**Kick-off: four-axis palletizing robot with sack gripper**

Regional water utilities are putting out framework tenders for a floor-mounted, four-axis palletizing robot with a sack gripper. It lifts sacks of filter sand and limestone grit off pallets and carries them to an emptying hopper, work now done by hand. We plan for 200 robots a year.

The sacks are woven, weigh 25 to 50 kg and measure about 800 by 500 mm. They lie tight against each other. Each is emptied at once, so its cloth may be damaged. It must stay level while carried.

What we must meet:
- Payload 120 kg including the gripper, with its centre 250 mm below the tool flange.
- Reach of at least 2,200 mm from the swing axis to the tool flange's axis.
- Swing of at least 290°, at 100°/s or more with full load; the gripper turns through at least 300°.
- Tool flange to ISO 9409-1-100-6-M8, since some sites will fit their own tools.
- Fixed base within 850 by 650 mm, sockets included, before cables are plugged in.
- Mass up to 950 kg with the gripper, because the stores have one-tonne hoists.
- Supplies on site: 400 V three-phase and air at 6 bar. The control cabinet stands apart.
- If power fails, the arm stays where it is. If air fails, the sack stays in the gripper. Emergency stop of category 1 to IEC 60204-1, in a fenced cell.
- Site staff can change any battery without exposing power terminals.
- Indoor stores, 5 to 40 °C, damp, with abrasive dust.

We have our own milling, turning, sheet-metal, welding and paint shops. Regular suppliers cover forgings, extrusions, iron, steel and light-alloy castings, gears, springs, plastic and rubber mouldings, hydraulics, pneumatics, drives and electronics.

# The design

**What the load asks of each joint**

I start with reach. A 1,030 mm lower arm and a 1,075 mm forearm, never straighter than 30° to each other, span 2,033 mm. The shoulder stands 272 mm forward of the swing axis and the flange 182 mm beyond the wrist pivot, so the reach is 2,487 mm.

The wrist stays level, so it moves without turning. The payload therefore loads the shoulder as if it hung at the wrist pivot: 120 × 9.81 × 2.033 = 2,390 N m. With the arm's own weight I estimate 4,750 N m, still to be measured. At the elbow the payload asks 120 × 9.81 × 1.075 = 1,265 N m, and I estimate 1,680 in all.

For an emergency stop I take twice gravity downward and 1 g fore and aft, with the load's centre 373 mm below the pivot. The moment on the wrist is then 120 × 9.81 × (2 × 0.182 + 0.373) = 870 N m.

**Where the elbow motor goes, and what keeps the sack level**

The elbow motor could sit at the shoulder and work the forearm through a push rod. On a 300 mm crank that rod would carry 1,680 / 0.3 = 5.6 kN, through two more pivots to seal against grit. With the drive on the elbow axis, 43 kg of servo and reducer ride at 1.03 m and cost the shoulder 435 N m. I accept that.

A fifth servo could level the wrist. It would have to hold 120 × 9.81 × 0.182 = 214 N m all the time, and a fault would tip the sack. Two parallelograms do it without power. The rear link is as long as the lower arm and the upper link as long as the forearm; a bell crank on the elbow axis joins them.

The price is a dead centre. With the forearm 20° above level, the upper link is 16.5° from lying in line, and its lever is 302 × sin 16.5° = 86 mm. The stop case puts 870 / 0.086 = 10 kN in it. That link runs 115 mm beside the arm's plane, so one wrist bearing, with load centres 66 mm apart, sees 10 × (115 + 33) / 66 = 22 kN. A 32007 has a static rating of about 54.

A peg on the forearm meets the upper link's eye 3° past that limit. The elbow's peak torque then pushes up to 30 kN through the rear link, which sizes the link and the crank.

**Drives**

Three axes use the same size of servo: 26 N m, 4,000 rpm at most. Up to about 2,000 rpm, and at 85% efficiency, the motors give more than the reducers are rated for:

| Axis | Ratio | Motor gives, N m | Reducer rated, N m |
|---|---|---|---|
| Swing | 150 | 3,315 | 2,250 |
| Shoulder | 236 | 5,216 | 4,900 |
| Elbow | 145 | 3,204 | 1,850 |
| Flange (4 N m servo) | 81 | 275 | 270 |

At 120°/s the swing motor runs at 20 × 150 = 3,000 rpm. I estimate 2.9 kJ in the fully loaded swing, or 1,320 kg m², so the 5,625 N m peak reaches full speed in half a second. The shoulder manages without a balancer, but only just: lifting the full load at full reach faster than 5,500 × 0.85 / 4,750 = 0.98 rad/s, or 56°/s, takes more than the motor's rated 5.5 kW, so it must be brief. Its brake holds 35 × 236 = 8,260 N m.

Each reducer's two main bearings are also the joint's bearings. Their moment ratings must be confirmed with the supplier.

**A swing stop that may be spent**

Stopping the swing's 2.9 kJ within 5 mm would put 580 kN on an iron lug, so a 45 mm pin of soft S355 stands in a well in the base. It bends fully at 45³/6 × 335 MPa = 5.1 kN m at this thickness's minimum yield, and nearer 6.8 in typical bar. With the drive cut off, the 2.9 kJ bends it 33° at minimum yield, and the well leaves 35°. Those 2° count only once the energy and the drive's cut-off time have been measured. Afterwards it is replaced. Shoulder and elbow have polyurethane bumpers in pockets; the lug seats on iron once the bumper has given a quarter of its height.

**Taking one sack out of a tight layer**

A fork needs room beside or under the sack, and there is none. Suction leaks through dusty woven cloth. Since the cloth may be damaged, I use hooks from above: two rows of nine, 66 mm apart, in 10 mm stainless 420 rod. Each hook is an arc of 92 mm radius about its jaw's axis, so it follows its point through one hole. Only the tip is hardened; a hook that meets a pallet bends.

A press plate holds the cloth down while the hooks enter, and strips it off at the hopper.

At full reach and swing speed the sack pulls outward with 50 × 2.09² × 2.49 = 544 N. If one jaw took all of it at 87 mm, that is 47 N m. The 50 mm cylinder at 6 bar pushes 1,178 N on a 45 mm lever, or 53 N m. Check valves in its ports trap the air if the supply fails.

**Materials and making at 200 a year**

This volume pays for patterns but not for dies. Base and turret are sand-cast grey iron, for stiffness and damping. Lower arm, crank and links are ductile iron, since they take pull and shock. Forearm and wrist are sand-cast A356: in iron they would weigh 2.6 times as much, and the shoulder has nothing to spare. Castings get 3 mm of stock at their seats, draft, and cored rooms.

The pivots' pins are turned from 42CrMo4. Sheet covers and gripper plates are laser-cut, the gripper's mostly in stainless 304 because of the damp.

**Leads through a turning body**

An outside loop would have to follow 330° of swing. I choose a hollow swing reducer with a fixed tube of 54 mm bore, where the leads only twist, 165° each way over half a metre. The main harness then hangs in a loop beside the shoulder, enters the lower arm through its foot cover, arches over the elbow and follows the forearm. A last loop lets the gripper turn half a turn each way.

Power and signal sockets of different sizes sit on the back of the base. The encoders' battery is outside that plate under its own cover, so the power terminals stay shut in.

**Building and servicing it**

The swing reducer, with its cable tube, goes on the anchored base, then the centre gear, turret and swing motor. Shoulder reducer, lower arm, forearm and bell crank follow. The wrist is built on the bench and pinned on, then the links go in and the wrist is checked for level. The tool flange follows, and then the gripper, which is built aside. Each reducer has a grease nipple on its input side and a drain beyond its output. A ground 8 mm pin in reamed holes sets the zero of the first three axes; at the flange, a dowel in the rim is turned against it.

**Against the memo**

- Payload 120 kg: to be tested. The shoulder has only 3% between estimated gravity and rated torque, and its motor's heating and the reducers' moment ratings are still open; this is the tightest point of the design. The heating must be worked out over the duty cycle, and if gravity measures above 4,900 N m, the shoulder needs a balancer or a larger reducer.
- Sacks of 25 to 50 kg from a tight layer: to be tested with real cloth. The linkage keeps the flange level in every pose; how far a sack sags on the hooks is to be tested too.
- Reach: met, 2,487 mm against 2,200.
- Swing: 330° is met, where 290° is asked; 120°/s with full load rests on an estimated inertia and is to be tested. Gripper turn: 360° by design; the hose loop's life is to be tested.
- Tool flange: partly met, for tools that centre in its 63 mm recess, with six M8 on 100 mm and the dowel. The rim is 132 mm across, not the standard's 125, so tools that centre on the outside don't fit. The rim must be turned down to 125 mm and its drain plug sunk, or the plug's head blocks their collar.
- Base: met, 740 by 570 mm over the battery cover, within 850 by 650.
- Mass: about 830 kg estimated; the first robot is to be weighed.
- Supplies: 400 V is met, as all four servos run on it; 6 bar is to be tested at full swing speed, and falls short in an emergency stop. The margin on air is thin: at full swing speed a 50 kg sack can ask 47 / 53 of it, or 5.3 bar, and hard braking asks more. An emergency stop at 1 g adds 490 N, which makes (544 + 490) × 0.087 = 90 N m and could throw the sack, so the jaws need a mechanical lock before release.
- Power failure: met by calculation for an arm at rest, by the brakes: they hold 8,260 N m against 4,750 at the shoulder, and 35 × 145 = 5,075 against 1,680 at the elbow. How far a moving arm runs on must be worked out from their closing times. Air failure: the valves' leakage is to be tested.
- Category 1 stop: to be tested with the cabinet.
- Battery: met, since its cover comes off while the connector plate stays on.
- Dust and damp: the arm's joints are sealed, the gripper's jaw bushes are not; life in grit is to be tested. The arm's covers have no gaskets. Before release, the covers need them and the bushes need seals. 5 to 40 °C isn't shown yet: the suppliers must confirm drives, grease and seals for it.

Two more hazards stay open, and one trade-off remains. The shoulder and elbow stops can't absorb full speed, so the controller's safety-rated limits must act first; the stopping distances they need are still to be worked out. The bending pin hasn't been tried; if it bends past 35° in a crash test at full load and speed, the pin or its well must grow. And the hooks suit only sacks that are emptied; others need a different tool on the flange. The model still lacks the jaws' mechanical lock, the bushes' seals, the covers' gaskets, the 125 mm rim and the sunk drain plug.

design.py (build123d, millimetres) builds the pieces and their assembly, and ends with product, the parts list, where each made piece names the folder of its shop programs. Its other words: bodies: what moves as one, the first standing still; joins: how the copies of a body hold; joints: a tree, each at 0 in the pose drawn; loops: pins that close a linkage; couples: gears, screws, belts and cables; cables: drawn only; order: each copy with the way it comes from, and how far; show: about six seconds of the product at work; stands: false if it is held, hung or bolted down; mounted: what a wall, door or bench holds; yearly: how many are made in a year; spec: the ratings, loads, sizes and flows of such a product; drives: what moves each axis; tools: tool points with their payload; unit: two parts of one bought reducer or screw; tolerances: datums, sizes and fits that matter, by piece. Part 1 of 5:

FILE: design.py
"""Four-axis palletizing robot, 120 kg, with a hook gripper for sacks of up to 50 kg.

This gripper takes sacks off a pallet to be emptied, so it may pierce them. With the jaws open and the press plate down, the arm
sets the plate on a sack. Two rows of hooks, each an arc about its jaw's axis, stitch into the sack's top and come up through it
again at the plate's edge. The plate then lifts, and the sack hangs on the hooks alone. To let go, the jaws open, and the plate
comes down and strips the cloth off the points. The robot works inside a fenced cell.

The turret, the wrist and the base are built upright. The links are built lying: X along the link, Z along its
joints' axes toward the motor side. A casting is a skin less a room, both with their machining stock; its seats
and holes are then cut from it.
"""
import math
from collections import defaultdict
from contextlib import contextmanager
from dataclasses import dataclass, replace
from functools import cache

from build123d import *


# ------------------------------------------------------------------ ways to state sizes
UP, DOWN = Vector(0, 0, 1), Vector(0, 0, -1)
FLIP = Rot(180, 0, 0)
STOCK = 3  # machining stock on castings
LEAD = 0.8  # lead-in of a milled seat
EDGE = 0.5  # chamfer on turned edges
BREAK = 0.4  # by so much the mill breaks the open edges of faced bosses and of large plates; they are drawn square
SLIP = 0.03  # comes off a shaft or spigot that is pushed in by hand
NIP = 0.5  # a pin ends so far short of its end plate, which therefore presses on the bearings
SUIT = 0.45  # stock on a face that is ground to suit its bearings
GREASE_WAY, GREASE_CROSS = 5, 6.8  # drilled passages of the grease
PITCH = {3: 0.5, 4: 0.7, 5: 0.8, 6: 1, 8: 1.25, 10: 1.5, 12: 1.75, 16: 2, 24: 3}
CLEARANCE = {3: 3.4, 4: 4.5, 5: 5.5, 6: 6.6, 8: 9, 10: 11, 12: 13.5, 16: 17.5}
HEAD = {3: 5.5, 4: 7, 5: 8.5, 6: 10, 8: 13, 10: 16, 12: 18, 16: 24}  # ISO 4762
COUNTERBORE = {4: 8, 5: 9.5, 6: 11, 8: 14, 10: 18, 12: 20, 16: 26}


def polar(radius, angle, z=0):
    return Vector(radius * math.cos(math.radians(angle)), radius * math.sin(math.radians(angle)), z)


def circle(pcd, count, z=0, start=0):
    return tuple(polar(pcd / 2, start + 360 * k / count, z) for k in range(count))


def groups(radius, count, pitch, z):
    """Three groups of so many points, pitch degrees apart, between a reducer's crankshafts."""
    return tuple(polar(radius, 60 + 120 * k + pitch * (n - (count - 1) / 2), z) for k in range(3) for n in range(count))


def corners(x, y, z=0):
    return tuple(Vector(i * x, j * y, z) for i, j in ((1, 1), (-1, 1), (-1, -1), (1, -1)))


def spot(place, x=0, y=0, z=0):
    return (place * Pos(x, y, z)).position


def heading(place, x=0, y=0, z=1):
    return spot(place, x, y, z) - place.position


def side(point, angle=0, z=0):
    """A lying frame at a point of the arm's plane (x, height), z toward the motor side."""
    return Pos(point.X, -z, point.Y) * Rot(90, 0, 0) * Rot(0, 0, angle)


@dataclass(frozen=True)
class Holes:
    """Like holes from the points at, against the direction out. kind: tap, clear (for a screw), ream, bore or drill.
    sink: a counterbore or spot face that rises so far above those points."""
    kind: str
    size: float
    at: tuple
    out: Vector
    depth: float
    sink: float = 0
    through: bool = False
    sink_d: float = 0

    @property
    def d(self):
        return CLEARANCE[self.size] if self.kind == "clear" else self.size

    @property
    def counterbore(self):
        return self.sink_d or COUNTERBORE[self.size]

    def on(self, place):
        return replace(self, at=tuple(spot(place, *p) for p in self.at), out=heading(place, *self.out))

    def places(self, place=Location(), lift=0):
        return [place * Location(Plane(p + self.out * lift, z_dir=self.out)) for p in self.at]

    def tapped(self, depth, through=False):
        """The threads that these screws meet where they leave their clearance holes."""
        return Holes("tap", self.size, tuple(p - self.out * self.depth for p in self.at), self.out, depth, through=through)


@dataclass(frozen=True)
class Seat:
    """A round, milled recess about the Z axis of place, from top down to floor, round a cast hole of diameter cored.
    mouth: the height of its lead-in chamfer; a plain facing has none. A square facing is d wide.
    roughed: where the roughing ends if not at the floor; the rest is roughed from the other side, and all is bored in one pass."""
    place: Location
    d: float
    top: float
    floor: float
    cored: float
    mouth: float = None
    square: bool = False
    roughed: float = None


@dataclass(frozen=True)
class Turned:
    """A turned blank from z = start upward, as steps (diameter, length) outside and inside; 0 is solid."""
    start: float
    outer: tuple
    inner: tuple = ()
    edge: float = EDGE

    @property
    def end(self):
        return self.start + sum(length for _, length in self.outer)

    def line(self, inside=False):
        """The outer or inner contour as (radius, z), with its edges chamfered."""
        steps, away, z, points = self.inner if inside else self.outer, 1 if inside else -1, self.start, []
        for k, (d, length) in enumerate(steps):
            free = [d and (not 0 <= n < len(steps) or away * (steps[n][0] - d) > 4 * EDGE) for n in (k - 1, k + 1)]
            points += [(d / 2 + away * self.edge, z), (d / 2, z + self.edge)] if free[0] else [(d / 2, z)]
            z += length
            points += [(d / 2, z - self.edge), (d / 2 + away * self.edge, z)] if free[1] else [(d / 2, z)]
        return points or [(0, self.start), (0, self.end)]


@dataclass(frozen=True)
class Servo:
    frame: float
    length: float
    cap: float
    pilot: float
    pcd: float
    screw: int
    flange: float
    shaft: float
    shaft_length: float
    key: tuple  # DIN 6885: width, height, length
    shaft_screw: int
    socket: float
    socket_z: float
    socket_way: int
    kg: float

    oring = property(lambda s: s.pilot - 2 * ORING_CORD)  # lies under the pilot's end

    @property
    def bolts(self):
        return Holes("clear", self.screw, circle(self.pcd, 4, self.flange, 45), UP, self.flange)

    @property
    def shaft_thread(self):
        return Holes("tap", self.shaft_screw, (Vector(0, 0, -self.shaft_length),), DOWN, 2.5 * self.shaft_screw)

    @property
    def sockets(self):
        """The shoulders that the power plug and the encoder plug are screwed against."""
        turn = FLIP if self.socket_way < 0 else Location()
        return [Pos(self.frame / 2 + 0.75 * self.socket, k * self.socket, self.socket_z + self.socket_way * 0.75 * self.socket) * turn for k in (1, -1)]


@dataclass(frozen=True)
class Reducer:
    """A two-stage cycloidal reducer. z = 0 is its case's mounting face, the input side is above, the output below."""
    od: float
    body: float
    flange: float
    up: float
    down: float
    out: float
    hub: float
    cranks: float
    pinion: float
    motor: float  # height of the motor's flange
    case_bolts: Holes
    hub_bolts: Holes
    dowel: Holes
    outlet: Vector  # of the grease, in the output face
    ratio: float
    kg: float
    bore: float = 0

    section = property(lambda r: round(r.body / 16))  # of a main bearing
    inside = property(lambda r: r.body - 2 * round(r.body / 20))
    plates = property(lambda r: r.inside - 2 * r.section)
    gear = property(lambda r: min(round(r.body / 20), 12))  # width of the spur stage
    lower = property(lambda r: round((r.out + r.up) / 3) - r.out)  # floor of the discs' room
    upper = property(lambda r: r.up - round((r.out + r.up) * 0.27))
    disc = property(lambda r: (r.upper - r.lower) / 2 - 1)
    throw = property(lambda r: round(r.body / 160, 1))
    journal = property(lambda r: round(r.body / 10))
    oring = property(lambda r: r.body - ORING_GROOVE - ORING_CORD)
    room = property(lambda r: r.up + r.gear + 7)  # depth of the grease room in the housing
    outlet_hole = property(lambda r: Holes("drill", GREASE_WAY, (r.outlet,), DOWN, r.out + r.lower, through=True))


@dataclass(frozen=True)
class Pivot:
    """An eye on two tapered roller bearings, back to back. z = 0 is the face that the pin stands on.
    The end plate clamps the cones and their spacer against the pin's collar, and the cap clamps the cups and theirs against the eye's shoulder."""
    bore: float
    od: float
    width: float  # T of ISO 355
    cup: float  # C
    collar: float
    seal: float
    eye: float
    pcd: float
    screw: int
    plate_pcd: float
    plate_screw: int
    seal_width: float
    gap: float = 2
    lip: float = 14
    spacer: float = 20
    spigot: float = 4
    cage: float = 0  # where the cages are wider than the seal's bore, shoulder and cap are relieved to this diameter

    top = property(lambda p: p.lip + 2 * p.width + p.spacer)
    inset = property(lambda p: p.width - p.cup)  # of a cup's outer face behind its cone's
    shoulder = property(lambda p: p.lip + p.inset)
    relief = property(lambda p: p.inset + 1)
    end = property(lambda p: p.top + p.spigot)
    cap = property(lambda p: p.screw + 3)
    outer = property(lambda p: p.end + p.cap)
    cored = property(lambda p: p.seal - 2 * STOCK)

    @property
    def cap_bolts(self):
        return Holes("clear", self.screw, circle(self.pcd, 6, self.end + 2.5), UP, 2.5, self.screw + 0.5)

    @property
    def plate_bolts(self):
        under = self.outer - self.top - self.plate_screw - 0.5
        return Holes("clear", self.plate_screw, circle(self.plate_pcd, 4, self.top + under), UP, under, self.plate_screw + 0.5)

    @property
    def pin_threads(self):
        return self.plate_bolts.tapped(2.5 * self.plate_screw + 1).on(Pos(0, 0, -NIP))

    def seats(self, place):
        return [Seat(place, self.eye + 4, self.end + STOCK, self.end, self.cored),
                Seat(place, self.od, self.end, self.shoulder, self.cored, self.end),
                *[Seat(place, self.cage, self.shoulder, self.shoulder - self.relief, self.cored)] * bool(self.cage),
                Seat(place * FLIP, self.eye + 4, STOCK - self.gap, -self.gap, self.cored),
                Seat(place * FLIP, self.seal, -self.gap, -self.shoulder - 1, self.cored, -self.gap)]


# ------------------------------------------------------------------ axes, as the robot stands
SHOULDER = Vector(-272, 480)
LOWER_ARM, LOWER_ARM_ANGLE = 1030, 100
FOREARM, FOREARM_ANGLE = 1075, 222
FRONT_CRANK, REAR_CRANK = polar(302, 143.5), polar(375, 26)
WRIST_REACH = 182
BASE_TURN, GRIPPER_TURN = -17, 60
ELBOW = SHOULDER + polar(LOWER_ARM, LOWER_ARM_ANGLE)
WRIST_PIVOT = ELBOW + polar(FOREARM, FOREARM_ANGLE)
SWING_RANGE, SHOULDER_RANGE, ELBOW_RANGE = (-92, 238), (-50, 75), (-92, 28)
MID_SWING = sum(SWING_RANGE) / 2
FOREARM_LIMITS = (160, 285)  # the controller keeps the forearm between 20 degrees above and 105 below level
# The stops of shoulder, elbow and linkage cushion the arm at teaching speed and bear the drive's peak torque; from full speed, the controller's
# safety-rated limits halt it before them. A bumper stands in a pocket: it gives a quarter of its height, at 10 MPa, and the lug then seats on the iron round it.
OVERRUN, SQUEEZE = 3, 1.5  # degrees from the end of a range to its bumper, and from there to the iron
SHOULDER_BUMPER, ELBOW_BUMPER = (25, 20), (20, 16)  # diameter, height
SHOULDER_POCKET, ELBOW_POCKET = (30, 15), (24, 12)  # diameter, depth
ARM_STOP, ARM_STOP_ANGLES, ARM_STOP_TOP = (163, 200), (13, -37), 45  # the lower arm's lug: its radii, its front and back face
FORE_STOP_ANGLE, FORE_STOP_HALF, FORE_STOP_RADII = -75, 34, (136, 168)  # the forearm's lug
# Mastering: swing and flange at mid range, lower arm upright, forearm level. Cast lines bring an axis near its zero, and a ground pin in reamed holes fixes it.
ZERO_ARM, ZERO_FOREARM, ZERO_PIN = 90, 180, 8
ZERO_MARK = (3, 2)  # width and depth of the lines

# ------------------------------------------------------------------ bought drives
LARGE_SERVO = Servo(frame=142, length=212, cap=22, pilot=130, pcd=165, screw=10, flange=14, shaft=28, shaft_length=50,
                    key=(8, 7, 36), shaft_screw=8, socket=23, socket_z=190, socket_way=-1, kg=20)
SMALL_SERVO = Servo(frame=80, length=162, cap=10, pilot=70, pcd=90, screw=5, flange=8, shaft=19, shaft_length=35,
                    key=(6, 6, 22), shaft_screw=5, socket=15, socket_z=112, socket_way=1, kg=4.2)
PILOT_LENGTH, KEY_CLEARANCE = 4, 0.3
# By friction, each large reducer's screws carry five times its rated torque. The output faces are set in liquid sealant.
SWING_DRIVE = Reducer(od=370, body=310, flange=76, up=12, down=76, out=85, hub=260, cranks=90, pinion=91, motor=120, bore=66, ratio=50, kg=60,
                      case_bolts=Holes("tap", 12, circle(340, 12, 0, 25), UP, 28),
                      hub_bolts=Holes("clear", 16, groups(102, 3, 20, -4), UP, 81, 16),
                      dowel=Holes("ream", 10, (polar(102, 0, -85),), DOWN, 15), outlet=polar(102, 20, -85))
SHOULDER_DRIVE = Reducer(od=314, body=266, flange=25, up=35, down=73, out=80, hub=226, cranks=70, pinion=24, motor=120, ratio=236, kg=55,
                         case_bolts=Holes("clear", 12, circle(290, 24, -25, 7.5), DOWN, 25),
                         hub_bolts=Holes("tap", 16, groups(93, 6, 18, -80), DOWN, 25),
                         dowel=Holes("ream", 10, (polar(93, 120, -80),), DOWN, 15), outlet=polar(93, 240, -80))
ELBOW_DRIVE = Reducer(od=250, body=204, flange=20, up=24, down=46, out=54, hub=170, cranks=53, pinion=20, motor=100, ratio=145, kg=23,
                      case_bolts=Holes("clear", 10, circle(228, 16, -20, 11.25), DOWN, 20),
                      hub_bolts=Holes("tap", 12, groups(68, 6, 18, -54), DOWN, 19),
                      dowel=Holes("ream", 10, (polar(68, 120, -54),), DOWN, 15), outlet=polar(68, 0, -54))
FLANGE_DRIVE = Reducer(od=148, body=116, flange=12, up=14, down=22, out=26, hub=98, cranks=30, pinion=15, motor=65, ratio=81, kg=3.8,
                       case_bolts=Holes("clear", 6, circle(132, 12, -12, 15), DOWN, 12),
                       hub_bolts=Holes("tap", 8, circle(80, 6, -26, 15), DOWN, 10),
                       dowel=Holes("ream", 6, (polar(40, 45, -26),), DOWN, 8), outlet=polar(40, 345, -26))
# Its pilot centres each carrier, so a diamond pin only clocks it: two lands bear across the radius, and the flats between them leave play along it.
DIAMOND_LAND, DIAMOND_PRESS = 0.3, 0.02  # a land's share of the diameter; the shank's interference
ORING_CORD, ORING_GROOVE = 3, 2.4
LIP_SQUEEZE = 0.15  # share of a shaft seal's section by which its shaft spreads it

# ------------------------------------------------------------------ passive pivots; bearings 32907, 32007 and 32912
LINK_PIVOT = Pivot(bore=35, od=55, width=14, cup=11.5, collar=40, seal=52, eye=78, pcd=66, screw=5, plate_pcd=21, plate_screw=5, seal_width=6)
# The wrist's load centres are 66 apart: an emergency stop with the rated load puts 22 kN on a bearing whose static rating is 54.
TIP_PIVOT = Pivot(bore=35, od=62, width=18, cup=14, collar=42, seal=55, eye=88, pcd=75, screw=5, plate_pcd=21, plate_screw=5, seal_width=7, spacer=36, cage=59)
HUB_PIVOT = Pivot(bore=60, od=85, width=17, cup=14, collar=68, seal=82, eye=124, pcd=104, screw=6, plate_pcd=40, plate_screw=8, seal_width=7)
CONE_FACE = 2.5  # a spacer may stand so high on a cone's small end, under the cage
LUG, LUG_FACE = 40, 96  # thickness of what carries a link's pin; how far behind the arm's plane turret lug and horn end
LINK_HALF, LINK_OFFSET = 16, 19
COVER_THICK, COVER_WEB, PIVOT_TAP = 10, 4.5, 16
COVER_RIM_BOLTS = Holes("clear", 5, circle(60, 6, -LUG - COVER_WEB, 90), DOWN, COVER_WEB, COVER_THICK - COVER_WEB)
COVER_PIN_BOLTS = replace(COVER_RIM_BOLTS, at=circle(24, 6, -LUG - COVER_WEB) + circle(0, 1, -LUG - COVER_WEB))
LUG_CORED = LINK_PIVOT.bore - 2 * STOCK
# The leads lie in wrap-round fabric sleeves, 1 thick, which are closed over them: outside diameters, and the bundles of bare leads inside
WRAPPED, MOTOR_WRAP, CONDUIT, HARNESS = 18, 22, 22, 30
MOTOR_LEADS, CONDUIT_LEADS, HARNESS_LEADS = 18, 16.5, 24
SADDLE_FOOT, SADDLE_SCREW = {WRAPPED: 13, CONDUIT: 17, HARNESS: 17}, {WRAPPED: 20, CONDUIT: 25, HARNESS: 25}  # a saddle's height under its screws, and their length


def lug_seats(place):
    d = LINK_PIVOT.eye + 4
    return [Seat(place, d, STOCK, 0, LUG_CORED), Seat(place, LINK_PIVOT.bore, 0, -LUG - STOCK - 1, LUG_CORED, 0), Seat(place * FLIP, d, LUG + STOCK, LUG, LUG_CORED)]


def reducer_seats(drive, place, face):
    cored = drive.body - 2 * STOCK
    return [Seat(place * FLIP, face, STOCK, 0, cored), Seat(place * FLIP, drive.body, 0, -drive.up - 1, cored, 0)]


def motor_seats(drive, servo, place, boss, throat):
    return [Seat(place, boss + 3, drive.motor + STOCK, drive.motor, throat, square=True), Seat(place, servo.pilot, drive.motor, drive.motor - PILOT_LENGTH - ORING_GROOVE, throat, drive.motor)]


def case_threads(drive, depth):
    return drive.case_bolts.tapped(depth)


def hub_screws(drive, wall, sink):
    return Holes("clear", drive.hub_bolts.size, tuple(p + DOWN * wall for p in drive.hub_bolts.at), DOWN, wall, sink)


def dowel_seat(drive):
    return replace(drive.dowel, out=UP, depth=drive.dowel.depth + 2)


def clamp_bolts(d):
    foot = SADDLE_FOOT[d]
    return Holes("clear", 5, (Vector(0, d / 2 + 6, foot), Vector(0, -d / 2 - 6, foot)), UP, foot)


def grease_inlet(room, height, p):
    """An M8 port with a spot face, for the nipple on a reducer's input side"""
    return Holes("tap", 8, (Vector(p.X, p.Y, height),), UP, height - room, 4, True, 18)


def grease_drain(drive, depth, rim):
    """From a reducer's outlet so deep into the piece on its output face, and out to a plug at the radius rim:
    new grease goes through the gears and bearings, and pushes the old out here"""
    way = Vector(drive.outlet.X, drive.outlet.Y)
    cross = Holes("drill", GREASE_CROSS, (way.normalized() * rim + UP * (drive.outlet.Z - depth),), way.normalized(), rim - way.length + 5)
    return [Holes("drill", GREASE_WAY, (drive.outlet,), UP, depth), cross, replace(cross, kind="tap", size=8, depth=10)]


def bumper_seat(angle, way, radius, offset, z):
    """The face under a bumper, offset beyond the radial plane at angle; a lug meets it turning counter-clockwise if way is 1."""
    return Rot(0, 0, angle) * Pos(radius, way * offset, z) * Rot(90 * way, 0, 0)


def thread_at(place, size, depth):
    return Holes("tap", size, (place.position,), heading(place), depth)


# ------------------------------------------------------------------ base
BASE = Rot(0, 0, BASE_TURN)
FOOT = (740, 500, 45)
BASE_PLAN = {30: ((338, 102), (128, 226)), 150: ((322, 92), (118, 196))}  # height: two corners of the octagon
BASE_TOP, BASE_CROWN, BASE_SLOPE, BASE_WALL, BASE_ROOF = 146, 380, 0.07, 42, 34
BASE_BOSS, BASE_BOSS_Z, BASE_HOLE = 290, 86, 104
BASE_CLAMP_RADIUS, BASE_CLAMP_Z = 115, 66  # the saddles of the harness and the two motor wraps hang under the boss
BASE_CLAMPS = [(d, Rot(0, 0, angle) * Pos(BASE_CLAMP_RADIUS, 0, BASE_CLAMP_Z) * FLIP) for d, angle in ((HARNESS, 133), (MOTOR_WRAP, 103), (MOTOR_WRAP, 163))]
BASE_RIB, BASE_RIB_Z = 24, 50
BASE_WINDOW, BASE_WINDOW_Z = (136, 56), 88
BASE_WINDOWS = [Pos(i * 258, j * 134) * Rot(0, 0, math.degrees(math.atan2(j * 210, i * 114))) for i in (1, -1) for j in (1, -1)]
BOX_WIDTH, BOX_HEIGHT, BOX_FACE, BOX_OPENING, BOX_DEPTH = 340, 134, 270, (292, 88), 135
PANEL = Pos(0, BOX_FACE, 70) * Rot(-90, 0, 0) * Rot(0, 0, 180)
SWING_Z = 225
SWING_SEAT = Pos(0, 0, SWING_Z)
PANEL_SIZE, PANEL_THICK, GASKET = (326, 120), 4, 2
PANEL_BOLTS = Holes("clear", 5, tuple(Vector(x, y, GASKET + PANEL_THICK) for x in (-154, -54, 54, 154) for y in (-52, 52)), UP, GASKET + PANEL_THICK)
# The swing's stop: 1.3 degrees beyond each end of the range, the turret's peg meets the sleeve of a soft steel pin that stands deep in the base.
# In a crash the pin bends over in its well at 6.8 kN m, which limits the blow to 68 kN, and is then renewed. Rated load at full speed
# and reach, 2.9 kJ with the rotor, bends it 24 degrees; the well leaves room for 35, which is 4.2 kJ.
PEG_RADIUS, PEG_ANGLE = 220, 180
PEG_SHANK, PEG_DEPTH, PEG_PRESS, PEG_BOSS, PEG_SQUARE = 45, 64, 0.05, 80, 46
PEG_CORED = PEG_SHANK - 2 * STOCK
STOP_PEG = Turned(-PEG_DEPTH, ((PEG_SHANK + PEG_PRESS, PEG_DEPTH), (58, 38)))
STOP_PIN = Turned(-70, ((PEG_SHANK - SLIP, 214),), edge=1.5)  # from the mouth of its socket
PIN_SLEEVE = (44, 60, 111, 141)  # bore, outside, from, to
BASE_PIN = Rot(0, 0, PEG_ANGLE + MID_SWING + 180 - BASE_TURN) * Pos(PEG_RADIUS, 0, 78) * Rot(0, 0, 90)
PIN_WELL, PIN_BEND, PIN_PIER = 52, 35, (124, 168, 254)  # the well's width and slope; its pier's width, inner face, and outer face above the socket
PIN_SOCKET = Holes("bore", PEG_SHANK, (BASE_PIN.position,), UP, -STOP_PIN.start)
PIN_SCREW, PIN_SCREW_LENGTH = Holes("tap", 10, (Vector(0, BOX_FACE, 43),), Vector(0, 1, 0), BOX_FACE - PEG_RADIUS - (PEG_SHANK - SLIP) / 2, through=True), 25
SWING_ZERO, SWING_MARK = polar(191, 40), -97  # on the turret: the mastering hole, and the angle of the line
BASE_ZERO = Rot(0, 0, MID_SWING - BASE_TURN) * Pos(0, 0, BASE_TOP)


def peg_seats(place):
    return [Seat(place, PEG_BOSS + 4, STOCK, 0, PEG_CORED), Seat(place, PEG_SHANK, 0, -PEG_DEPTH - 2, PEG_CORED, 0)]


BASE_HOIST = Holes("tap", 16, (Vector(-270, 42, 138), Vector(270, -42, 138)), UP, 34, 5, True, 36)  # for hoist rings
SWING_DRAIN = [holes.on(SWING_SEAT) for holes in grease_drain(SWING_DRIVE, 41, BASE_BOSS / 2)]  # its plug is reached through a window
BASE_EARTH = Holes("tap", 4, (Vector(-96, BOX_FACE - 17, BOX_HEIGHT - 2),), UP, 9, 3, sink_d=36)  # for the connector plate's strap
EARTH_BOSS, EARTH_BOSS_SIZE = PANEL * Pos(73, 33, -30), (26, 26, 5)  # inside, bare of paint: for the protective earth alone
ANCHORS = Holes("drill", 22, corners(255, 218, FOOT[2] - 2) + corners(332, 190, FOOT[2] - 2), UP, FOOT[2] - 2, 3, True, 40)
BASE_SEATS = [Seat(Location(), SWING_DRIVE.hub + 44, BASE_TOP + STOCK + 1, BASE_TOP + 1, SWING_DRIVE.hub - 20),
              Seat(Location(), SWING_DRIVE.hub, BASE_TOP + STOCK + 1, SWING_Z - SWING_DRIVE.out, BASE_HOLE, BASE_TOP + 1)]
BASE_HOLES = [ANCHORS, BASE_EARTH, BASE_HOIST, SWING_DRIVE.hub_bolts.tapped(32).on(SWING_SEAT), dowel_seat(SWING_DRIVE).on(SWING_SEAT),
              Holes("ream", ZERO_PIN, (SWING_ZERO,), UP, 20).on(BASE_ZERO), PIN_SOCKET]
BASE_HOLD_DOWN = Holes("drill", 9, corners(190, 232, FOOT[2]), UP, FOOT[2] + STOCK, through=True)
BASE_JIG_HOLES = [BASE_HOLD_DOWN, thread_at(EARTH_BOSS, 4, 9), PANEL_BOLTS.tapped(12).on(PANEL), *(clamp_bolts(d).tapped(12).on(at) for d, at in BASE_CLAMPS)]
PANEL_FACE, AIR_INLET = GASKET + PANEL_THICK, Vector(77, -28)
# Bulkhead fittings, of which no two on the wrist mate: their thread of pitch 1, the nut across flats, and what it is sold as
BULKHEADS = {"Air inlet": (16, 19, "push-in bulkhead union for 8 mm air hose, 10 bar"),
             "Air union": (14, 17, "push-in bulkhead union for 6 mm air hose, 10 bar"),
             "Gripper connector": (16, 19, "keyed circular bulkhead connector M16, 14 poles, 60 V 3 A, with its plug"),
             "Encoder connector": (12, 15, "screened circular bulkhead connector M12, A-coded, 8 poles, 30 V 2 A, with its plug"),
             "Motor connector": (17, 20, "keyed circular bulkhead connector M17, 6 poles and leading earth, 630 V 14 A, with its plug")}
# Bulkhead housings of size 10B for power and 6B for signals, so that neither hood fits the other. Each lever swings out over an end of the plate.
# Place, length of the flange, length of the cut-out
SOCKETS, SOCKET_WIDTH, SOCKET_CUTOUT = {"Socket": (Pos(120, 0, PANEL_FACE), 93, 60), "Signal socket": (Rot(0, 0, 180) * Pos(120, 0, PANEL_FACE), 80, 48)}, 43, 35
SOCKET_BACK = -18
SOCKET_EARTH = Pos(6, -23, SOCKET_BACK) * Rot(0, 180, 0)  # the power insert's PE terminal
SOCKET_BOLTS = {name: Holes("clear", 4, corners(16, length / 2 - 5, 5), UP, 5) for name, (_, length, _) in SOCKETS.items()}
PANEL_EARTH = Holes("tap", 4, (Vector(77, 26, PANEL_FACE),), UP, PANEL_THICK, through=True)
EARTH_SCREW = Holes("clear", 4, (UP * 2,), UP, 2)
BOARD, BOARD_THICK, STANDOFF, STANDOFF_HOLE = (72, 56), 1.6, 10, 4.2  # the encoders' battery board
BOARD_PLACE = Pos(6, 0, GASKET + STANDOFF)  # outside the plate, under a cover of its own: the power leads stay shut in while the cell is changed
BATTERY_COVER, BATTERY_BOX, BATTERY_WALL, BATTERY_FLANGE = Pos(0, 0, PANEL_FACE), (92, 64, 44), 2, (88, 3)
BATTERY_BOLTS = Holes("clear", 4, tuple(Vector(0, y, BATTERY_FLANGE[1]) for y in (-38, 38)), UP, BATTERY_FLANGE[1])
BATTERY_GROMMET, LEAD_GROMMET = Pos(-37, 20, GASKET), (4, 9, 12)  # bore, groove, outside
BOARD_HOLES = Holes("drill", 3.2, corners(32, 24, BOARD_THICK), UP, BOARD_THICK, through=True)
CELL, BOARD_PLUG_Y = Vector(0, 10), -19  # middles of the AA holder and of the encoders' plug
CELL_PEGS = Holes("drill", 2.64, tuple(CELL + Vector(way * 23.25, -way * 6, BOARD_THICK) for way in (1, -1)), UP, BOARD_THICK, through=True)
STANDOFF_HOLES = Holes("drill", STANDOFF_HOLE, tuple(spot(BOARD_PLACE, p.X, p.Y, PANEL_THICK - STANDOFF) for p in BOARD_HOLES.at), UP, PANEL_THICK, through=True)
PANEL_HOLES = [PANEL_EARTH, *(SOCKET_BOLTS[name].tapped(PANEL_THICK, True).on(place) for name, (place, _, _) in SOCKETS.items()),
               BATTERY_BOLTS.tapped(PANEL_THICK, True).on(BATTERY_COVER), STANDOFF_HOLES]

# ------------------------------------------------------------------ swing gearing, above the reducer's mounting face
MODULE, PINION_TEETH, WHEEL_TEETH, BACKLASH = 2.5, 24, 72, 0.1
SWING_MOTOR_ANGLE = 265
SWING_MOTOR = polar(MODULE * (PINION_TEETH + WHEEL_TEETH) / 2, SWING_MOTOR_ANGLE)
WHEEL_Z, WHEEL_FACE, WHEEL_BORE = 72, 20, 86
CENTRE_GEAR = Turned(WHEEL_Z, ((MODULE * (WHEEL_TEETH + 2), WHEEL_FACE),), ((WHEEL_BORE, WHEEL_FACE),))
WHEEL_BOLTS = Holes("clear", 6, circle(106, 8, WHEEL_Z + 13), UP, 13, WHEEL_FACE - 13)
PINION_FACE, PINION_HUB, SHAFT_COLLAR = 24, 20 + NIP, 6  # the pinion stands proud of its shaft, so that the washer clamps it against the collar
SWING_PINION = Turned(-LARGE_SERVO.shaft_length - NIP, ((MODULE * (PINION_TEETH + 2), PINION_FACE), (44, PINION_HUB)), ((LARGE_SERVO.shaft, PINION_FACE + PINION_HUB),))
SLEEVE_BEARING, SLEEVE_BEARING_Z, SLEEVE_FLOAT = (80, 100, 10), (2, 97.5), 0.5  # 6816; the upper one is pressed on, has C3 clearance for that, and floats in its seat
SLEEVE_TOP, GEAR_ROOM_TOP = SLEEVE_BEARING_Z[1] + SLEEVE_BEARING[2] + SLEEVE_FLOAT, 95
TUBE_OD, TUBE_ID, TUBE_SEAL, TUBE_SEAL_WIDTH, TUBE_SEAL_Z, TUBE_ORING = 62, 54, 80, 8, 110, (61.5, 2.5)
TUBE_SPIGOT, TUBE_GROOVE = 16, (TUBE_OD, 6 - SWING_DRIVE.out, 3.4)  # the O-ring's groove: diameter, from, width
CABLE_TUBE = Turned(-SWING_DRIVE.out - 8, ((95, 8), (SWING_DRIVE.bore - SLIP, TUBE_SPIGOT), (TUBE_OD, 210 - TUBE_SPIGOT)), ((TUBE_ID, 218),))
TUBE_BOLTS = Holes("clear", 5, circle(80, 4, CABLE_TUBE.start, 45), DOWN, 8)
TUBE_BUSH = (50, 66, 8, 12)  # a bell mouth at each end of the tube: bore, outside, height, length of its spigot

# ------------------------------------------------------------------ turret
TRAY_D, TRAY_RIM, TRAY_FLOOR, TRAY_WALL = 424, 344, 262, 15
TRAY_BACK_RIM = ((-130, TRAY_RIM, 300), (110, 300, 300), (TRAY_D, 300))  # y, height
TRAY_BADGE = Rot(0, 0, SWING_MARK) * Pos(TRAY_D / 2 - 4, 0, 256) * Rot(0, 90, 0)
LOBE_ROWS = ((SWING_Z + 1, -262), (270, -318), (315, -368), (TRAY_RIM, -394))  # height, front of the tray's lobe
LOBE_SIDE, LOBE_BACK = -217, -78
CHEEK_FACE, CHEEK_D, CHEEK_THICK, DISH_D, DISH_FLOOR = 40, 314, 95, 288, 72
CHEEK = side(SHOULDER, z=CHEEK_FACE)
CHEEK_WEB = ((-236, SWING_Z + 1), (-372, TRAY_RIM), (-410, 420), (-135, 440), (-118, 330), (-118, SWING_Z + 1))
SHOULDER_STOPS = [CHEEK * bumper_seat(LOWER_ARM_ANGLE + face + end + way * (OVERRUN + SQUEEZE), way, 182, SHOULDER_POCKET[1], z)
                  for face, end, way, z in zip(ARM_STOP_ANGLES, SHOULDER_RANGE[::-1], (1, -1), (-16, -36))]
LEDGE, BACK_STOP = ([(p.X, p.Z) for p in (spot(at, x, 0, SHOULDER_POCKET[1]) for x in (inner, 22))] for at, inner in zip(SHOULDER_STOPS, (-62, -22)))  # their top faces
CHEEK_STOP, CHEEK_STOP_Y = (LEDGE[0], (*LEDGE[1], 3), (LEDGE[1][0], LEDGE[1][1] - 20, 10), (-384, 330)), (-88, -3)
HEEL_TOP = (-140, 430)
STOP_POST, STOP_POST_Y = (BACK_STOP[0], (*BACK_STOP[1], 3), (-62, 320), (-120, 320), HEEL_TOP), (-24, 16)
MOTOR_BOSS, THROAT = 152, 70
DOME = ((157, TRAY_FLOOR - 1), (157, 288, 14), (122, 344, 10))
# A heel leads the pull in the back of the cheek's web into the dome, the swing motor's boss and the stop post
CHEEK_HEEL = (HEEL_TOP, (-100, DOME[-1][1], 20), (-80, DOME[-1][1]), (-80, TRAY_FLOOR - 1), (HEEL_TOP[0], TRAY_FLOOR - 1))
HEEL_Y = (-CHEEK_FACE - DISH_FLOOR + 1, STOP_POST_Y[1])
HEEL_CORNER = Pos(SWING_MOTOR.X - MOTOR_BOSS / 2, HEEL_Y[0], TRAY_FLOOR - 1)
HEEL_FILLET = ((-18, 5), (-18, 0), (0, 0, 16), (0, -18), (5, -18), (5, 5))  # in plan, between heel and boss
GEAR_ROOM = ((152, SWING_Z - STOCK - 1), (152, 238), (142, 246), (142, 278, 8), (108, SWING_Z + GEAR_ROOM_TOP, 8))
TURRET_LUG = side(SHOULDER + REAR_CRANK, z=-LUG_FACE) * FLIP
LUG_POST, LUG_POST_THICK, LUG_RIBS = ((-30, 280), (28, 644), (100, 644), (134, 280)), 22, (40, 84)
PEG = Pos(polar(PEG_RADIUS, PEG_ANGLE, SWING_Z)) * FLIP
PEG_BLOCK, PEG_BLOCK_TOP = ((-186, -60), (-260, -60), (-268, 24, 40), (-186, 92)), 304  # in plan: it runs from the cheek's web into the tray's wall
PEG_SCREW = Holes("tap", PIN_SCREW.size, (Vector(-46, 0, -PEG_DEPTH / 2),), Vector(-1, 0, 0), 46 - (PEG_SHANK + PEG_PRESS) / 2, through=True).on(PEG)  # secures the hanging peg
WEB_POCKET, WEB_POCKET_SIZE = Pos(-232, -76), (56, 18, 8)
ARM_MARK, SHOULDER_ZERO = -5, (174, -10)  # angle of the line on the arm's lug; radius and angle of the mastering hole in the stop post
CHEEK_SWEEP = ((-434, -130), (-434, -135.5), (-372, -139, 110), (-300, -176), (-300, -130))  # in plan: the cheek's rim runs out into the tray's
TRAY_CLAMP = Rot(0, 0, 112) * Pos(TRAY_D / 2 - 12, 0, 380)
LEAD_POST, LEAD_POST_SIZE = Pos(108, 0, 400) * Rot(0, 0, -35), (22, 2 * MOTOR_WRAP + 54, 5)
LEAD_CLAMPS = [LEAD_POST * Pos(0, way * (MOTOR_WRAP / 2 + 13)) for way in (-1, 1)]
# three hoist rings lift the turret level, and the whole robot with its arm folded
HOIST_BOSS, HOIST_PLACES = 40, [Pos(polar(186, angle, 336)) for angle in (130, 340)]
TURRET_HOIST = [thread_at(at, 16, 24) for at in (SHOULDER_STOPS[0] * Pos(-6, 44, SHOULDER_POCKET[1]), *HOIST_PLACES)]
# Ten of the case's twelve threads are used: the cheek covers one and the swing motor another. By friction the ten carry 16 kN m.
TURRET_BOLTS = Holes("clear", 12, tuple(p + UP * (TRAY_FLOOR - 2) for k, p in enumerate(SWING_DRIVE.case_bolts.at) if k not in (6, 8)), UP, TRAY_FLOOR - 2 - SWING_Z, 88)
TRAY_DRAINS = Holes("drill", 8, tuple(polar(191, a, TRAY_FLOOR) for a in (10, 100, 160, 310)), UP, TRAY_FLOOR - SWING_Z, through=True)
LOBE_DRAIN = Holes("drill", 8, (Vector(-172, -158, TRAY_FLOOR + 8),), UP, TRAY_FLOOR + 8 - SWING_Z, through=True)
POST_HOLD_DOWN = Holes("drill", 8, tuple(Vector(sum(LUG_RIBS) / 2, LUG_FACE - 2, z) for z in range(370, 500, 30)), Vector(0, 1, 0), LUG_POST_THICK, through=True)
SWING_INLET = grease_inlet(SWING_Z + GEAR_ROOM_TOP, DOME[-1][1] - 2, polar(88, 125))
SHOULDER_INLET = grease_inlet(SHOULDER_DRIVE.room, DISH_FLOOR - 2, polar(106, 84))
SWING_MOTOR_SEAT = SWING_SEAT * Pos(SWING_MOTOR)
SWING_UNDER = SWING_SEAT * FLIP
TURRET_SEATS = [
    *reducer_seats(SWING_DRIVE, SWING_SEAT, SWING_DRIVE.od - 2), *peg_seats(PEG),
    Seat(SWING_UNDER, SLEEVE_BEARING[1], -GEAR_ROOM_TOP, -SLEEVE_TOP, TUBE_SEAL - 2 * STOCK, -GEAR_ROOM_TOP),
    Seat(SWING_UNDER, SLEEVE_BEARING[1] - 7, -SLEEVE_TOP, -SLEEVE_TOP - 1.5, TUBE_SEAL - 2 * STOCK),
    *motor_seats(SWING_DRIVE, LARGE_SERVO, SWING_MOTOR_SEAT, MOTOR_BOSS, THROAT),
    Seat(SWING_SEAT, TUBE_SEAL, SWING_DRIVE.motor, 104, TUBE_SEAL - 2 * STOCK, SWING_DRIVE.motor - 1),
    *reducer_seats(SHOULDER_DRIVE, CHEEK, CHEEK_D + 4), *lug_seats(TURRET_LUG)]
TURRET_HOLES = [LARGE_SERVO.bolts.tapped(19).on(SWING_MOTOR_SEAT * Pos(0, 0, SWING_DRIVE.motor)), case_threads(SHOULDER_DRIVE, 24).on(CHEEK),
                COVER_RIM_BOLTS.tapped(PIVOT_TAP).on(TURRET_LUG), TURRET_BOLTS, SWING_INLET,
                Holes("ream", ZERO_PIN, (SWING_ZERO + UP * SWING_Z,), DOWN, TRAY_FLOOR + 3 - SWING_Z, through=True),
                Holes("ream", ZERO_PIN, (polar(*SHOULDER_ZERO, -STOP_POST_Y[1]),), DOWN, STOP_POST_Y[1] - STOP_POST_Y[0], through=True).on(side(SHOULDER))]
DISH_SEATS = motor_seats(SHOULDER_DRIVE, LARGE_SERVO, CHEEK, MOTOR_BOSS, THROAT)
DISH_HOLES = [LARGE_SERVO.bolts.tapped(20).on(CHEEK * Pos(0, 0, SHOULDER_DRIVE.motor)), SHOULDER_INLET.on(CHEEK)]
TURRET_JIG_HOLES = [TRAY_DRAINS, LOBE_DRAIN, POST_HOLD_DOWN, *TURRET_HOIST, *(thread_at(at, 8, 12) for at in SHOULDER_STOPS),
                    clamp_bolts(HARNESS).tapped(11).on(TRAY_CLAMP), *(clamp_bolts(MOTOR_WRAP).tapped(11).on(at) for at in LEAD_CLAMPS)]

# ------------------------------------------------------------------ lower arm
ARM = side(SHOULDER, LOWER_ARM_ANGLE)
ARM_ROWS = (  # x; back, the side's flat from and to, front; near side, far side; depth of the bevels
    (0, -138, -84, 74, 140, -104, -208, 30), (100, -121, -52, 86, 164, -100, -207, 32), (205, -93, -30, 103, 175, -88, -200, 33),
    (335, -69, -11, 114, 176, -65, -182, 32), (480, -66, -12, 107, 152, -42, -160, 28), (650, -91, -36, 108, 131, -30, -136, 24),
    (810, -113, -62, 91, 109, -27, -122, 22), (920, -126, -80, 84, 104, -27, -120, 22), (LOWER_ARM, -114, -80, 82, 106, -27, -120, 22))
ARM_WALL, ARM_HOLLOW_TO, HEAD_RING = 23, 990, 222
FOOT_D, FOOT_FAR, FOOT_SKIRT, FOOT_POCKET, FOOT_WALL = 300, -212, 276, 244, 28
HEAD_D, HEAD_NEAR, HEAD_FAR, HEAD_POCKET, HEAD_WALL = 250, -24, -122, 160, 23
ELBOW_FACE = 25
ARM_SHOULDER, ARM_ELBOW = Pos(0, 0, CHEEK_FACE), Pos(LOWER_ARM, 0, ELBOW_FACE)
FOOT_LUG, FOOT_LUG_Z = ((-45, 120), (-14, 192, 26), (95, 166), (60, 90)), (-195, -145)
HEAD_LUG = ((-70, -98), (-122, -136, 6), (-150, -118, 6), (-112, -44))
HEAD_STOP_Z, ELBOW_STOP_Z = (-72, -20), -38  # the two lugs that carry the elbow's bumpers
HEAD_STOP = ((100, FORE_STOP_HALF), (172, FORE_STOP_HALF, 3), (172, FORE_STOP_HALF + 32, 6), (66, 100))
HEAD_STOPS = [(FOREARM_ANGLE - LOWER_ARM_ANGLE + FORE_STOP_ANGLE + end + way * (OVERRUN + SQUEEZE), way) for end, way in zip(ELBOW_RANGE, (-1, 1))]
ELBOW_STOPS = [Pos(LOWER_ARM, 0) * bumper_seat(angle, way, sum(FORE_STOP_RADII) / 2, FORE_STOP_HALF + ELBOW_POCKET[1], ELBOW_STOP_Z) for angle, way in HEAD_STOPS]
# The shoulder's mastering pin goes through an ear on the foot into the turret's post, the elbow's through the forearm's lug into the head's rim
ZERO_EAR, ZERO_EAR_SIZE, ZERO_EAR_THICK = Rot(0, 0, SHOULDER_ZERO[1] - ZERO_ARM) * Pos(SHOULDER_ZERO[0], 0, -50), (44, 26, 8), 30
ARM_ZEROS = [Holes("ream", ZERO_PIN, (ZERO_EAR.position,), DOWN, ZERO_EAR_THICK, through=True),
             Holes("ream", ZERO_PIN, (Vector(HEAD_D / 2, 0, ELBOW_STOP_Z),), Vector(1, 0, 0), 16).on(Pos(LOWER_ARM, 0) * Rot(0, 0, ZERO_FOREARM - ZERO_ARM + FORE_STOP_ANGLE))]
ELBOW_MARK = 194  # angle of the line under the head
ARM_HOIST = Pos(LOWER_ARM + HEAD_D / 2 + 2, 0, -76) * Rot(0, 90, 0)  # for a hoist ring
CLIP_BOSS, FRONT_HOLE = Pos(366, 172, -116) * Rot(0, 0, -6) * Rot(-90, 0, 0), Pos(686, 128, -82) * Rot(0, 0, -7) * Rot(-90, 0, 0)
BACK_PAD = Pos(718, -101, -82) * Rot(0, 0, -8) * Rot(90, 0, 0)
ARM_WINDOW, ARM_WINDOW_SIZE, ARM_OPENING = Pos(512, 36, -43) * Rot(0, -5.5, 0), (98, 62, 20), (60, 42, 14)
ARM_BADGES = (Pos(226, 34, -89) * Rot(0, -9, 0), Pos(824, -22, -31))
ARM_PORT, ARM_PORT_SIZE = Vector(864, 52), (46, 40, 8)
PORT_COVER, PORT_COVER_SIZE = Pos(ARM_PORT) * Pos(0, 0, -30), (74, 52, 6)
HARNESS_EXIT, HARNESS_EXIT_SIZE = Vector(770, 38), (212, 68, 20)
ARM_CLAMP = Pos(700, HARNESS_EXIT.Y, -58) * FLIP  # inside, opposite the exit
COVER_SHEET = 2
ARM_WINDOW_BOLTS = Holes("clear", 4, (Vector(40, 0, COVER_SHEET), Vector(-40, 0, COVER_SHEET)), UP, COVER_SHEET)
PORT_COVER_BOLTS = replace(ARM_WINDOW_BOLTS, at=circle(60, 2, COVER_SHEET))
FOOT_COVER_D, GLAND, GLAND_PITCH = 290, 40, 1.5
FOOT_COVER_BOLTS = Holes("clear", 5, circle(272, 6, COVER_SHEET, 30), UP, COVER_SHEET)
FOOT_COVER = Pos(0, 0, FOOT_FAR) * FLIP
STUB = Pos(LOWER_ARM, 0, HEAD_FAR) * FLIP
STUB_D, STUB_FLANGE, STUB_BORE, STUB_PLAY = 216, 16, 16, 0.14  # the flange is e8 in its seat
STUB_BOLTS = Holes("clear", 10, circle(190, 8, -10.5, 22.5), UP, STUB_FLANGE - 10.5, 10.5)
FOOT_BOLTS, HEAD_BOLTS = hub_screws(SHOULDER_DRIVE, FOOT_WALL, 3), hub_screws(ELBOW_DRIVE, HEAD_WALL, 3)
SHOULDER_DRAIN, ELBOW_DRAIN = grease_drain(SHOULDER_DRIVE, FOOT_WALL / 2, FOOT_D / 2), grease_drain(ELBOW_DRIVE, HEAD_WALL / 2, HEAD_D / 2)
ARM_SEATS = [Seat(ARM_SHOULDER, SHOULDER_DRIVE.hub, -SHOULDER_DRIVE.down - 2, -SHOULDER_DRIVE.out, 110, -SHOULDER_DRIVE.down - 2),
             Seat(ARM_ELBOW, ELBOW_DRIVE.hub, HEAD_NEAR - ELBOW_FACE, -ELBOW_DRIVE.out, 86, HEAD_NEAR - ELBOW_FACE),
             Seat(FOOT_COVER, FOOT_D + 4, STOCK, 0, FOOT_POCKET), Seat(STUB, STUB_D, 0, -STUB_FLANGE, HEAD_POCKET, 0)]
ARM_HOLES = [FOOT_BOLTS.on(ARM_SHOULDER), HEAD_BOLTS.on(ARM_ELBOW), dowel_seat(SHOULDER_DRIVE).on(ARM_SHOULDER), dowel_seat(ELBOW_DRIVE).on(ARM_ELBOW),
             STUB_BOLTS.tapped(22).on(STUB), FOOT_COVER_BOLTS.tapped(12).on(FOOT_COVER), ARM_WINDOW_BOLTS.tapped(9).on(ARM_WINDOW),
             *(holes.on(ARM_SHOULDER) for holes in SHOULDER_DRAIN), *(holes.on(ARM_ELBOW) for holes in ELBOW_DRAIN), *(thread_at(at, 8, 12) for at in ELBOW_STOPS),
             *ARM_ZEROS, PORT_COVER_BOLTS.tapped(9).on(PORT_COVER),
             clamp_bolts(HARNESS).tapped(11).on(ARM_CLAMP), thread_at(ARM_HOIST, 16, 24), thread_at(CLIP_BOSS * Pos(0, 0, 7), 8, 12), thread_at(FRONT_HOLE, 6, 10)]

# ------------------------------------------------------------------ forearm; +Y is its underside
FORE = side(ELBOW, FOREARM_ANGLE)
FORE_ROWS = (  # x; the top edge's bevel; top, where the side's flat ends, underside; near side, far side
    (0, 9, -124, 122, 130, 104, -14), (100, 9, -117, 104, 120, 103, -14), (250, 15, -103, 64, 103, 94, -16), (350, 17, -95, 46, 96, 85, -20), (460, 17, -87, 36, 89, 76, -30),
    (580, 17, -77, 35, 80, 67, -40), (700, 17, -66, 35, 71, 59, -43), (820, 15, -55, 35, 62, 49, -39), (940, 9, -43, 33, 51, 37, -33), (FOREARM, 8, -33, 24, 35, 32, -25))
FORE_PARTING, FORE_WALL, FORE_HOLLOW = 5, 10, (40, 960)
ROOT_D, ROOT_NEAR, ROOT_RELIEF, ROOT_ROOM = 266, 106, 112, 63
RELIEF_FILLET = 25  # it leads the top and bottom walls into the root, on the far side
ROOT_FACET, TIP_STEP = (112, 2.5), (985, 30)  # x of the crease, and the slope beyond it; x and height of the step

FORE_STOP = ((FORE_STOP_RADII[0], -56), (FORE_STOP_RADII[1], -56, 3), (FORE_STOP_RADII[1], 20, 20), (124, 92), (116, 92), (116, ELBOW_FACE + 2), (FORE_STOP_RADII[0], ELBOW_FACE + 2))  # radius, z
FORE_SIDE_PAD = Pos(869, -10, 46) * Rot(0, 6, 0)
FORE_ELBOW = Pos(0, 0, ELBOW_FACE)
ELBOW_MOTOR = FORE_ELBOW * Rot(0, 0, 225)
# The linkage's stop: a sleeved peg on the far side meets the upper link's eye 13.5 degrees before the pins would fall in line.
# The elbow's peak torque puts 17 kN on it. The other way, the upper link meets the lower arm's head some 30 degrees before
LINK_SLEEVE = (*PIN_SLEEVE[:2], 31, 67)
LINK_STOP = Turned(-PEG_DEPTH - 2, ((PEG_SHANK + PEG_PRESS, PEG_DEPTH + LINK_SLEEVE[3] + 4),), edge=1)
LINK_STOP_SEAT = Pos(FRONT_CRANK.rotate(Axis.Z, OVERRUN - FOREARM_LIMITS[0]) + polar((LINK_PIVOT.eye + LINK_SLEEVE[1] + 1) / 2, 52, -26)) * FLIP
TIP_HALF = (TIP_PIVOT.outer + TIP_PIVOT.gap) / 2
FORE_TIP = Pos(FOREARM, 0, TIP_HALF) * FLIP
FORE_WINDOW, FORE_WINDOW_SIZE, FORE_OPENING = Pos(694, -20, 56) * Rot(0, 4.3, 0), (50, 42, 6), (24, 28, 6)
FORE_WINDOW_BOLTS = replace(ARM_WINDOW_BOLTS, at=(Vector(19, 0, COVER_SHEET), Vector(-19, 0, COVER_SHEET)))
FORE_CORE_HOLES = ((236, 0, 56), (480, -20, 50), (694, -20, 44), (850, -6, 36))  # x, y, diameter
FORE_TOP_PADS = (Pos(695, -66) * Rot(0, 0, 5), Pos(935, -44) * Rot(0, 0, 5))
CONDUIT_CLAMPS = (Pos(250, -70, 98) * Rot(0, 0, 22), Pos(935, 2, 41))
HARNESS_CLAMP = Pos(186, -92, 106) * Rot(0, 0, 88)
ELBOW_INLET = grease_inlet(ROOT_ROOM, ROOT_NEAR - ELBOW_FACE - 2, polar(92, 135))
FORE_SEATS = [*reducer_seats(ELBOW_DRIVE, FORE_ELBOW, ROOT_D + 2), *motor_seats(ELBOW_DRIVE, LARGE_SERVO, ELBOW_MOTOR, MOTOR_BOSS, THROAT),
              *TIP_PIVOT.seats(FORE_TIP), *peg_seats(LINK_STOP_SEAT)]
FORE_HOLES = [ELBOW_INLET.on(FORE_ELBOW), case_threads(ELBOW_DRIVE, 24).on(FORE_ELBOW), TIP_PIVOT.cap_bolts.tapped(PIVOT_TAP).on(FORE_TIP),
              Holes("ream", ZERO_PIN, (polar(FORE_STOP_RADII[1], FORE_STOP_ANGLE, ELBOW_STOP_Z),), polar(1, FORE_STOP_ANGLE), FORE_STOP_RADII[1] - FORE_STOP_RADII[0], through=True),
              LARGE_SERVO.bolts.tapped(22).on(ELBOW_MOTOR * Pos(0, 0, ELBOW_DRIVE.motor)), Holes("tap", 8, circle(30, 2), UP, FORE_WALL + 3, through=True).on(FORE_SIDE_PAD),
              FORE_WINDOW_BOLTS.tapped(7, True).on(FORE_WINDOW), clamp_bolts(HARNESS).tapped(10).on(HARNESS_CLAMP), *(clamp_bolts(CONDUIT).tapped(10).on(at) for at in CONDUIT_CLAMPS)]

# ------------------------------------------------------------------ bell crank and levelling links, each about its middle plane
LINK_PLANE = LUG_FACE + LINK_OFFSET
CRANK_PLANE = LINK_PLANE + LINK_OFFSET + LUG / 2
CRANK = side(ELBOW, z=-CRANK_PLANE)
CRANK_HALF = 17
CRANK_OUTLINE = ((-280, 168, 16), (-244, 216, 16), (0, 170, 900), (326, 198, 16), (360, 140, 16), (8, -56, 40))
CRANK_WINDOW = ((-128, 140, 7), (0, 122, 400), (186, 130, 8), (4, 62, 40))
CRANK_PANELS = (((-204, 150, 5), (-196, 164, 5), (-46, 58, 6), (-70, 32, 6)), ((-190, 194, 5), (0, 158, 200), (268, 180, 5), (268, 160, 5), (0, 136, 200), (-184, 172, 5)))
CRANK_HUB = Pos(0, 0, CRANK_PLANE + HEAD_FAR) * FLIP
CRANK_LUGS = [Pos(p) * Pos(0, 0, LUG / 2) for p in (FRONT_CRANK, REAR_CRANK)]
CRANK_CLAMP = Pos(-108, 164, -CRANK_HALF - 2) * Rot(0, 0, 58) * FLIP
CRANK_SEATS = [*HUB_PIVOT.seats(CRANK_HUB), *(seat for at in CRANK_LUGS for seat in lug_seats(at))]
CRANK_HOLES = [HUB_PIVOT.cap_bolts.tapped(PIVOT_TAP).on(CRANK_HUB), *(COVER_RIM_BOLTS.tapped(PIVOT_TAP).on(at) for at in CRANK_LUGS)]
CRANK_CLAMP_HOLES = clamp_bolts(HARNESS).tapped(2 * CRANK_HALF + 4, True).on(CRANK_CLAMP)
CRANK_HOLD_DOWN = Holes("drill", 8, (Vector(90, 60, CRANK_HALF), Vector(250, 124, CRANK_HALF)), UP, 2 * CRANK_HALF, through=True)
REAR = side(SHOULDER + REAR_CRANK, LOWER_ARM_ANGLE, -LINK_PLANE)
UPPER = side(WRIST_PIVOT + FRONT_CRANK, FOREARM_ANGLE - 180, -LINK_PLANE)
REAR_BOW, REAR_DEPTH, REAR_POCKET, REAR_POCKETS = 88, 77, 52, ((0.095, 0.42), (0.58, 0.905))
UPPER_DEPTH, UPPER_NECK, UPPER_POCKET, UPPER_PITCH = 45, 95, (166, 27), 187
POCKET_DEPTH, DRAFT = 10, 2


def link_eyes(length):
    return [Pos(0, 0, LINK_OFFSET) * FLIP, Pos(length, 0, -LINK_OFFSET)]


def link_seats(length):
    return [seat for eye in link_eyes(length) for seat in LINK_PIVOT.seats(eye)]


def link_holes(length):
    return [LINK_PIVOT.cap_bolts.tapped(PIVOT_TAP).on(eye) for eye in link_eyes(length)]


def hold_down(length, x, y=0):
    """A hole through the web at each end, by which a link is screwed down while its eyes are bored"""
    web = LINK_HALF - POCKET_DEPTH
    return Holes("drill", 6.6, (Vector(x, y, web), Vector(length - x, y, web)), UP, 2 * web, through=True)


REAR_HOLD_DOWN, UPPER_HOLD_DOWN = hold_down(LOWER_ARM, 96, -30), hold_down(FOREARM, 94)


# ------------------------------------------------------------------ wrist, about its pivot
WRIST = Pos(WRIST_PIVOT.X, 0, WRIST_PIVOT.Y)
WRIST_SEAT = Pos(-WRIST_REACH, 0, -75)
CUP_D, CUP_WALL, CUP_BOTTOM, CUP_RIM, CUP_LOW_RIM, BARREL_D, WRIST_BOSS, WRIST_THROAT = 176, 12, -35, 107, 47, 148, 82, 44
FORK_D, FORK_HALF, FORK_ROOT, FORK_PAD = 86, 80, -88, 55
FORK = side(Vector(0, 0), z=TIP_HALF) * FLIP
FORK_SIDE = ((-WRIST_REACH, -34), (0, -32), (0, 41), (-40, 44), (-WRIST_REACH, CUP_LOW_RIM - 1))
FORK_FIN = ((-150, 30), (-30, 30), (-30, 43), (-54, 53, 20), (-80, CUP_RIM - 1, 4), (-150, CUP_RIM - 1))
HORN = side(FRONT_CRANK, z=-LUG_FACE) * FLIP
HORN_PLATE, HORN_Y = ((-276, 168), (-255, 107), (-222, -20), (-128, -20), (-128, 100), (-222, 208)), (62, 84)
# A rib along the horn's front edge fills the notch between horn and cup, and runs out into the eye
HORN_RIB, HORN_RIB_THICK = ((-28, -54), (-28, -8), (-1, 31), (-1, 50), (8, 50), (8, -54)), 12
HORN_EDGE = Pos(HORN_PLATE[1][0] + 0.5, HORN_Y[0], CUP_RIM) * Rot(0, -15, 0) * Rot(0, 0, -12)
FORK_POCKET = (Vector(-96, -13), 62, 20)
BRACKET = Pos(-WRIST_REACH - 14, -CUP_D / 2 - 2, 38) * Rot(90, 0, 0)
BRACKET_PAD, BRACKET_DROP, BRACKET_SHELF, BRACKET_THICK, BRACKET_RADIUS = 80, 62, 40, 3, 3
BRACKET_X = (-44, 52)  # the shelf's ends
WING_OUTLINE = ((-98, -BRACKET_DROP, 5), (BRACKET_X[0], -BRACKET_DROP), (BRACKET_X[0], -18), (-98, -18, 5))  # it carries the conduit's saddle
BRACKET_CLAMP = Pos(-74, -36, BRACKET_THICK) * Rot(0, 0, -90)
BRACKET_THREADS = clamp_bolts(CONDUIT).tapped(BRACKET_THICK, True).on(BRACKET_CLAMP)
BRACKET_BOLTS = Holes("clear", 5, (Vector(-32, -34, BRACKET_THICK), Vector(32, -34, BRACKET_THICK)), UP, BRACKET_THICK)
WRIST_CLAMP = Pos(-WRIST_REACH - 14, CUP_D / 2 + 2, 0) * Rot(-90, 0, 0) * Rot(0, 0, 90)
BULKHEAD_PITCH, BULKHEAD_Z = 23, 24
BULKHEAD_X = {name: sum(BRACKET_X) / 2 + (k - 1.5) * BULKHEAD_PITCH for k, name in enumerate(("Air union", "Gripper connector", "Encoder connector", "Motor connector"))}
# The flange's mastering pin is pushed up into a rib on the barrel, and the flange is turned until the dowel in its rim touches it.
FLANGE_ZERO, ZERO_RIB = (80, 20), (20, 20, 4)  # radius and angle of the hole
# The pin's shoulder and a sleeve that slides in the far cheek clamp the cones between them, whatever the fork's gap
WRIST_BORE, WRIST_CORED, PIN_SHOULDER = TIP_PIVOT.collar, TIP_PIVOT.collar - 2 * STOCK, FORK_HALF - TIP_HALF + TIP_PIVOT.lip
WRIST_SLEEVE = Turned(TIP_PIVOT.top, ((WRIST_BORE - SLIP, PIN_SHOULDER + 1),), ((TIP_PIVOT.bore, PIN_SHOULDER + 1),))
WRIST_PIN = Turned(TIP_HALF - FORK_HALF - COVER_THICK, ((FORK_D - 2, COVER_THICK), (WRIST_BORE - SLIP, PIN_SHOULDER), (TIP_PIVOT.bore - SLIP, WRIST_SLEEVE.end - NIP - TIP_PIVOT.lip)))
WRIST_PIN_BOLTS = replace(COVER_RIM_BOLTS, at=circle(70, 6, TIP_HALF - FORK_HALF - COVER_WEB, 90))
WRIST_END = Pos(0, 0, WRIST_SLEEVE.end - LINK_PIVOT.top)
NEAR_CHEEK, FAR_CHEEK, WRIST_FIT = side(Vector(0, 0)), side(Vector(0, 0)) * FLIP, 64  # the far bore is relieved beyond this, where the boring bar ends
WRIST_HOLD_DOWN = [Holes("drill", 8, (Vector(-240, HORN_Y[1], 124), Vector(-175, HORN_Y[1], 122)), Vector(0, 1, 0), HORN_Y[1] - HORN_Y[0], through=True),
                   *(Holes("drill", 8, (Vector(-76, way * (FORK_HALF - 9), FORK_POCKET[0].Y),), Vector(0, way, 0), FORK_HALF - 9 - TIP_HALF - STOCK, through=True) for way in (1, -1))]
FLANGE_INLET = grease_inlet(FLANGE_DRIVE.room, FLANGE_DRIVE.motor - 5, polar(51, 0))
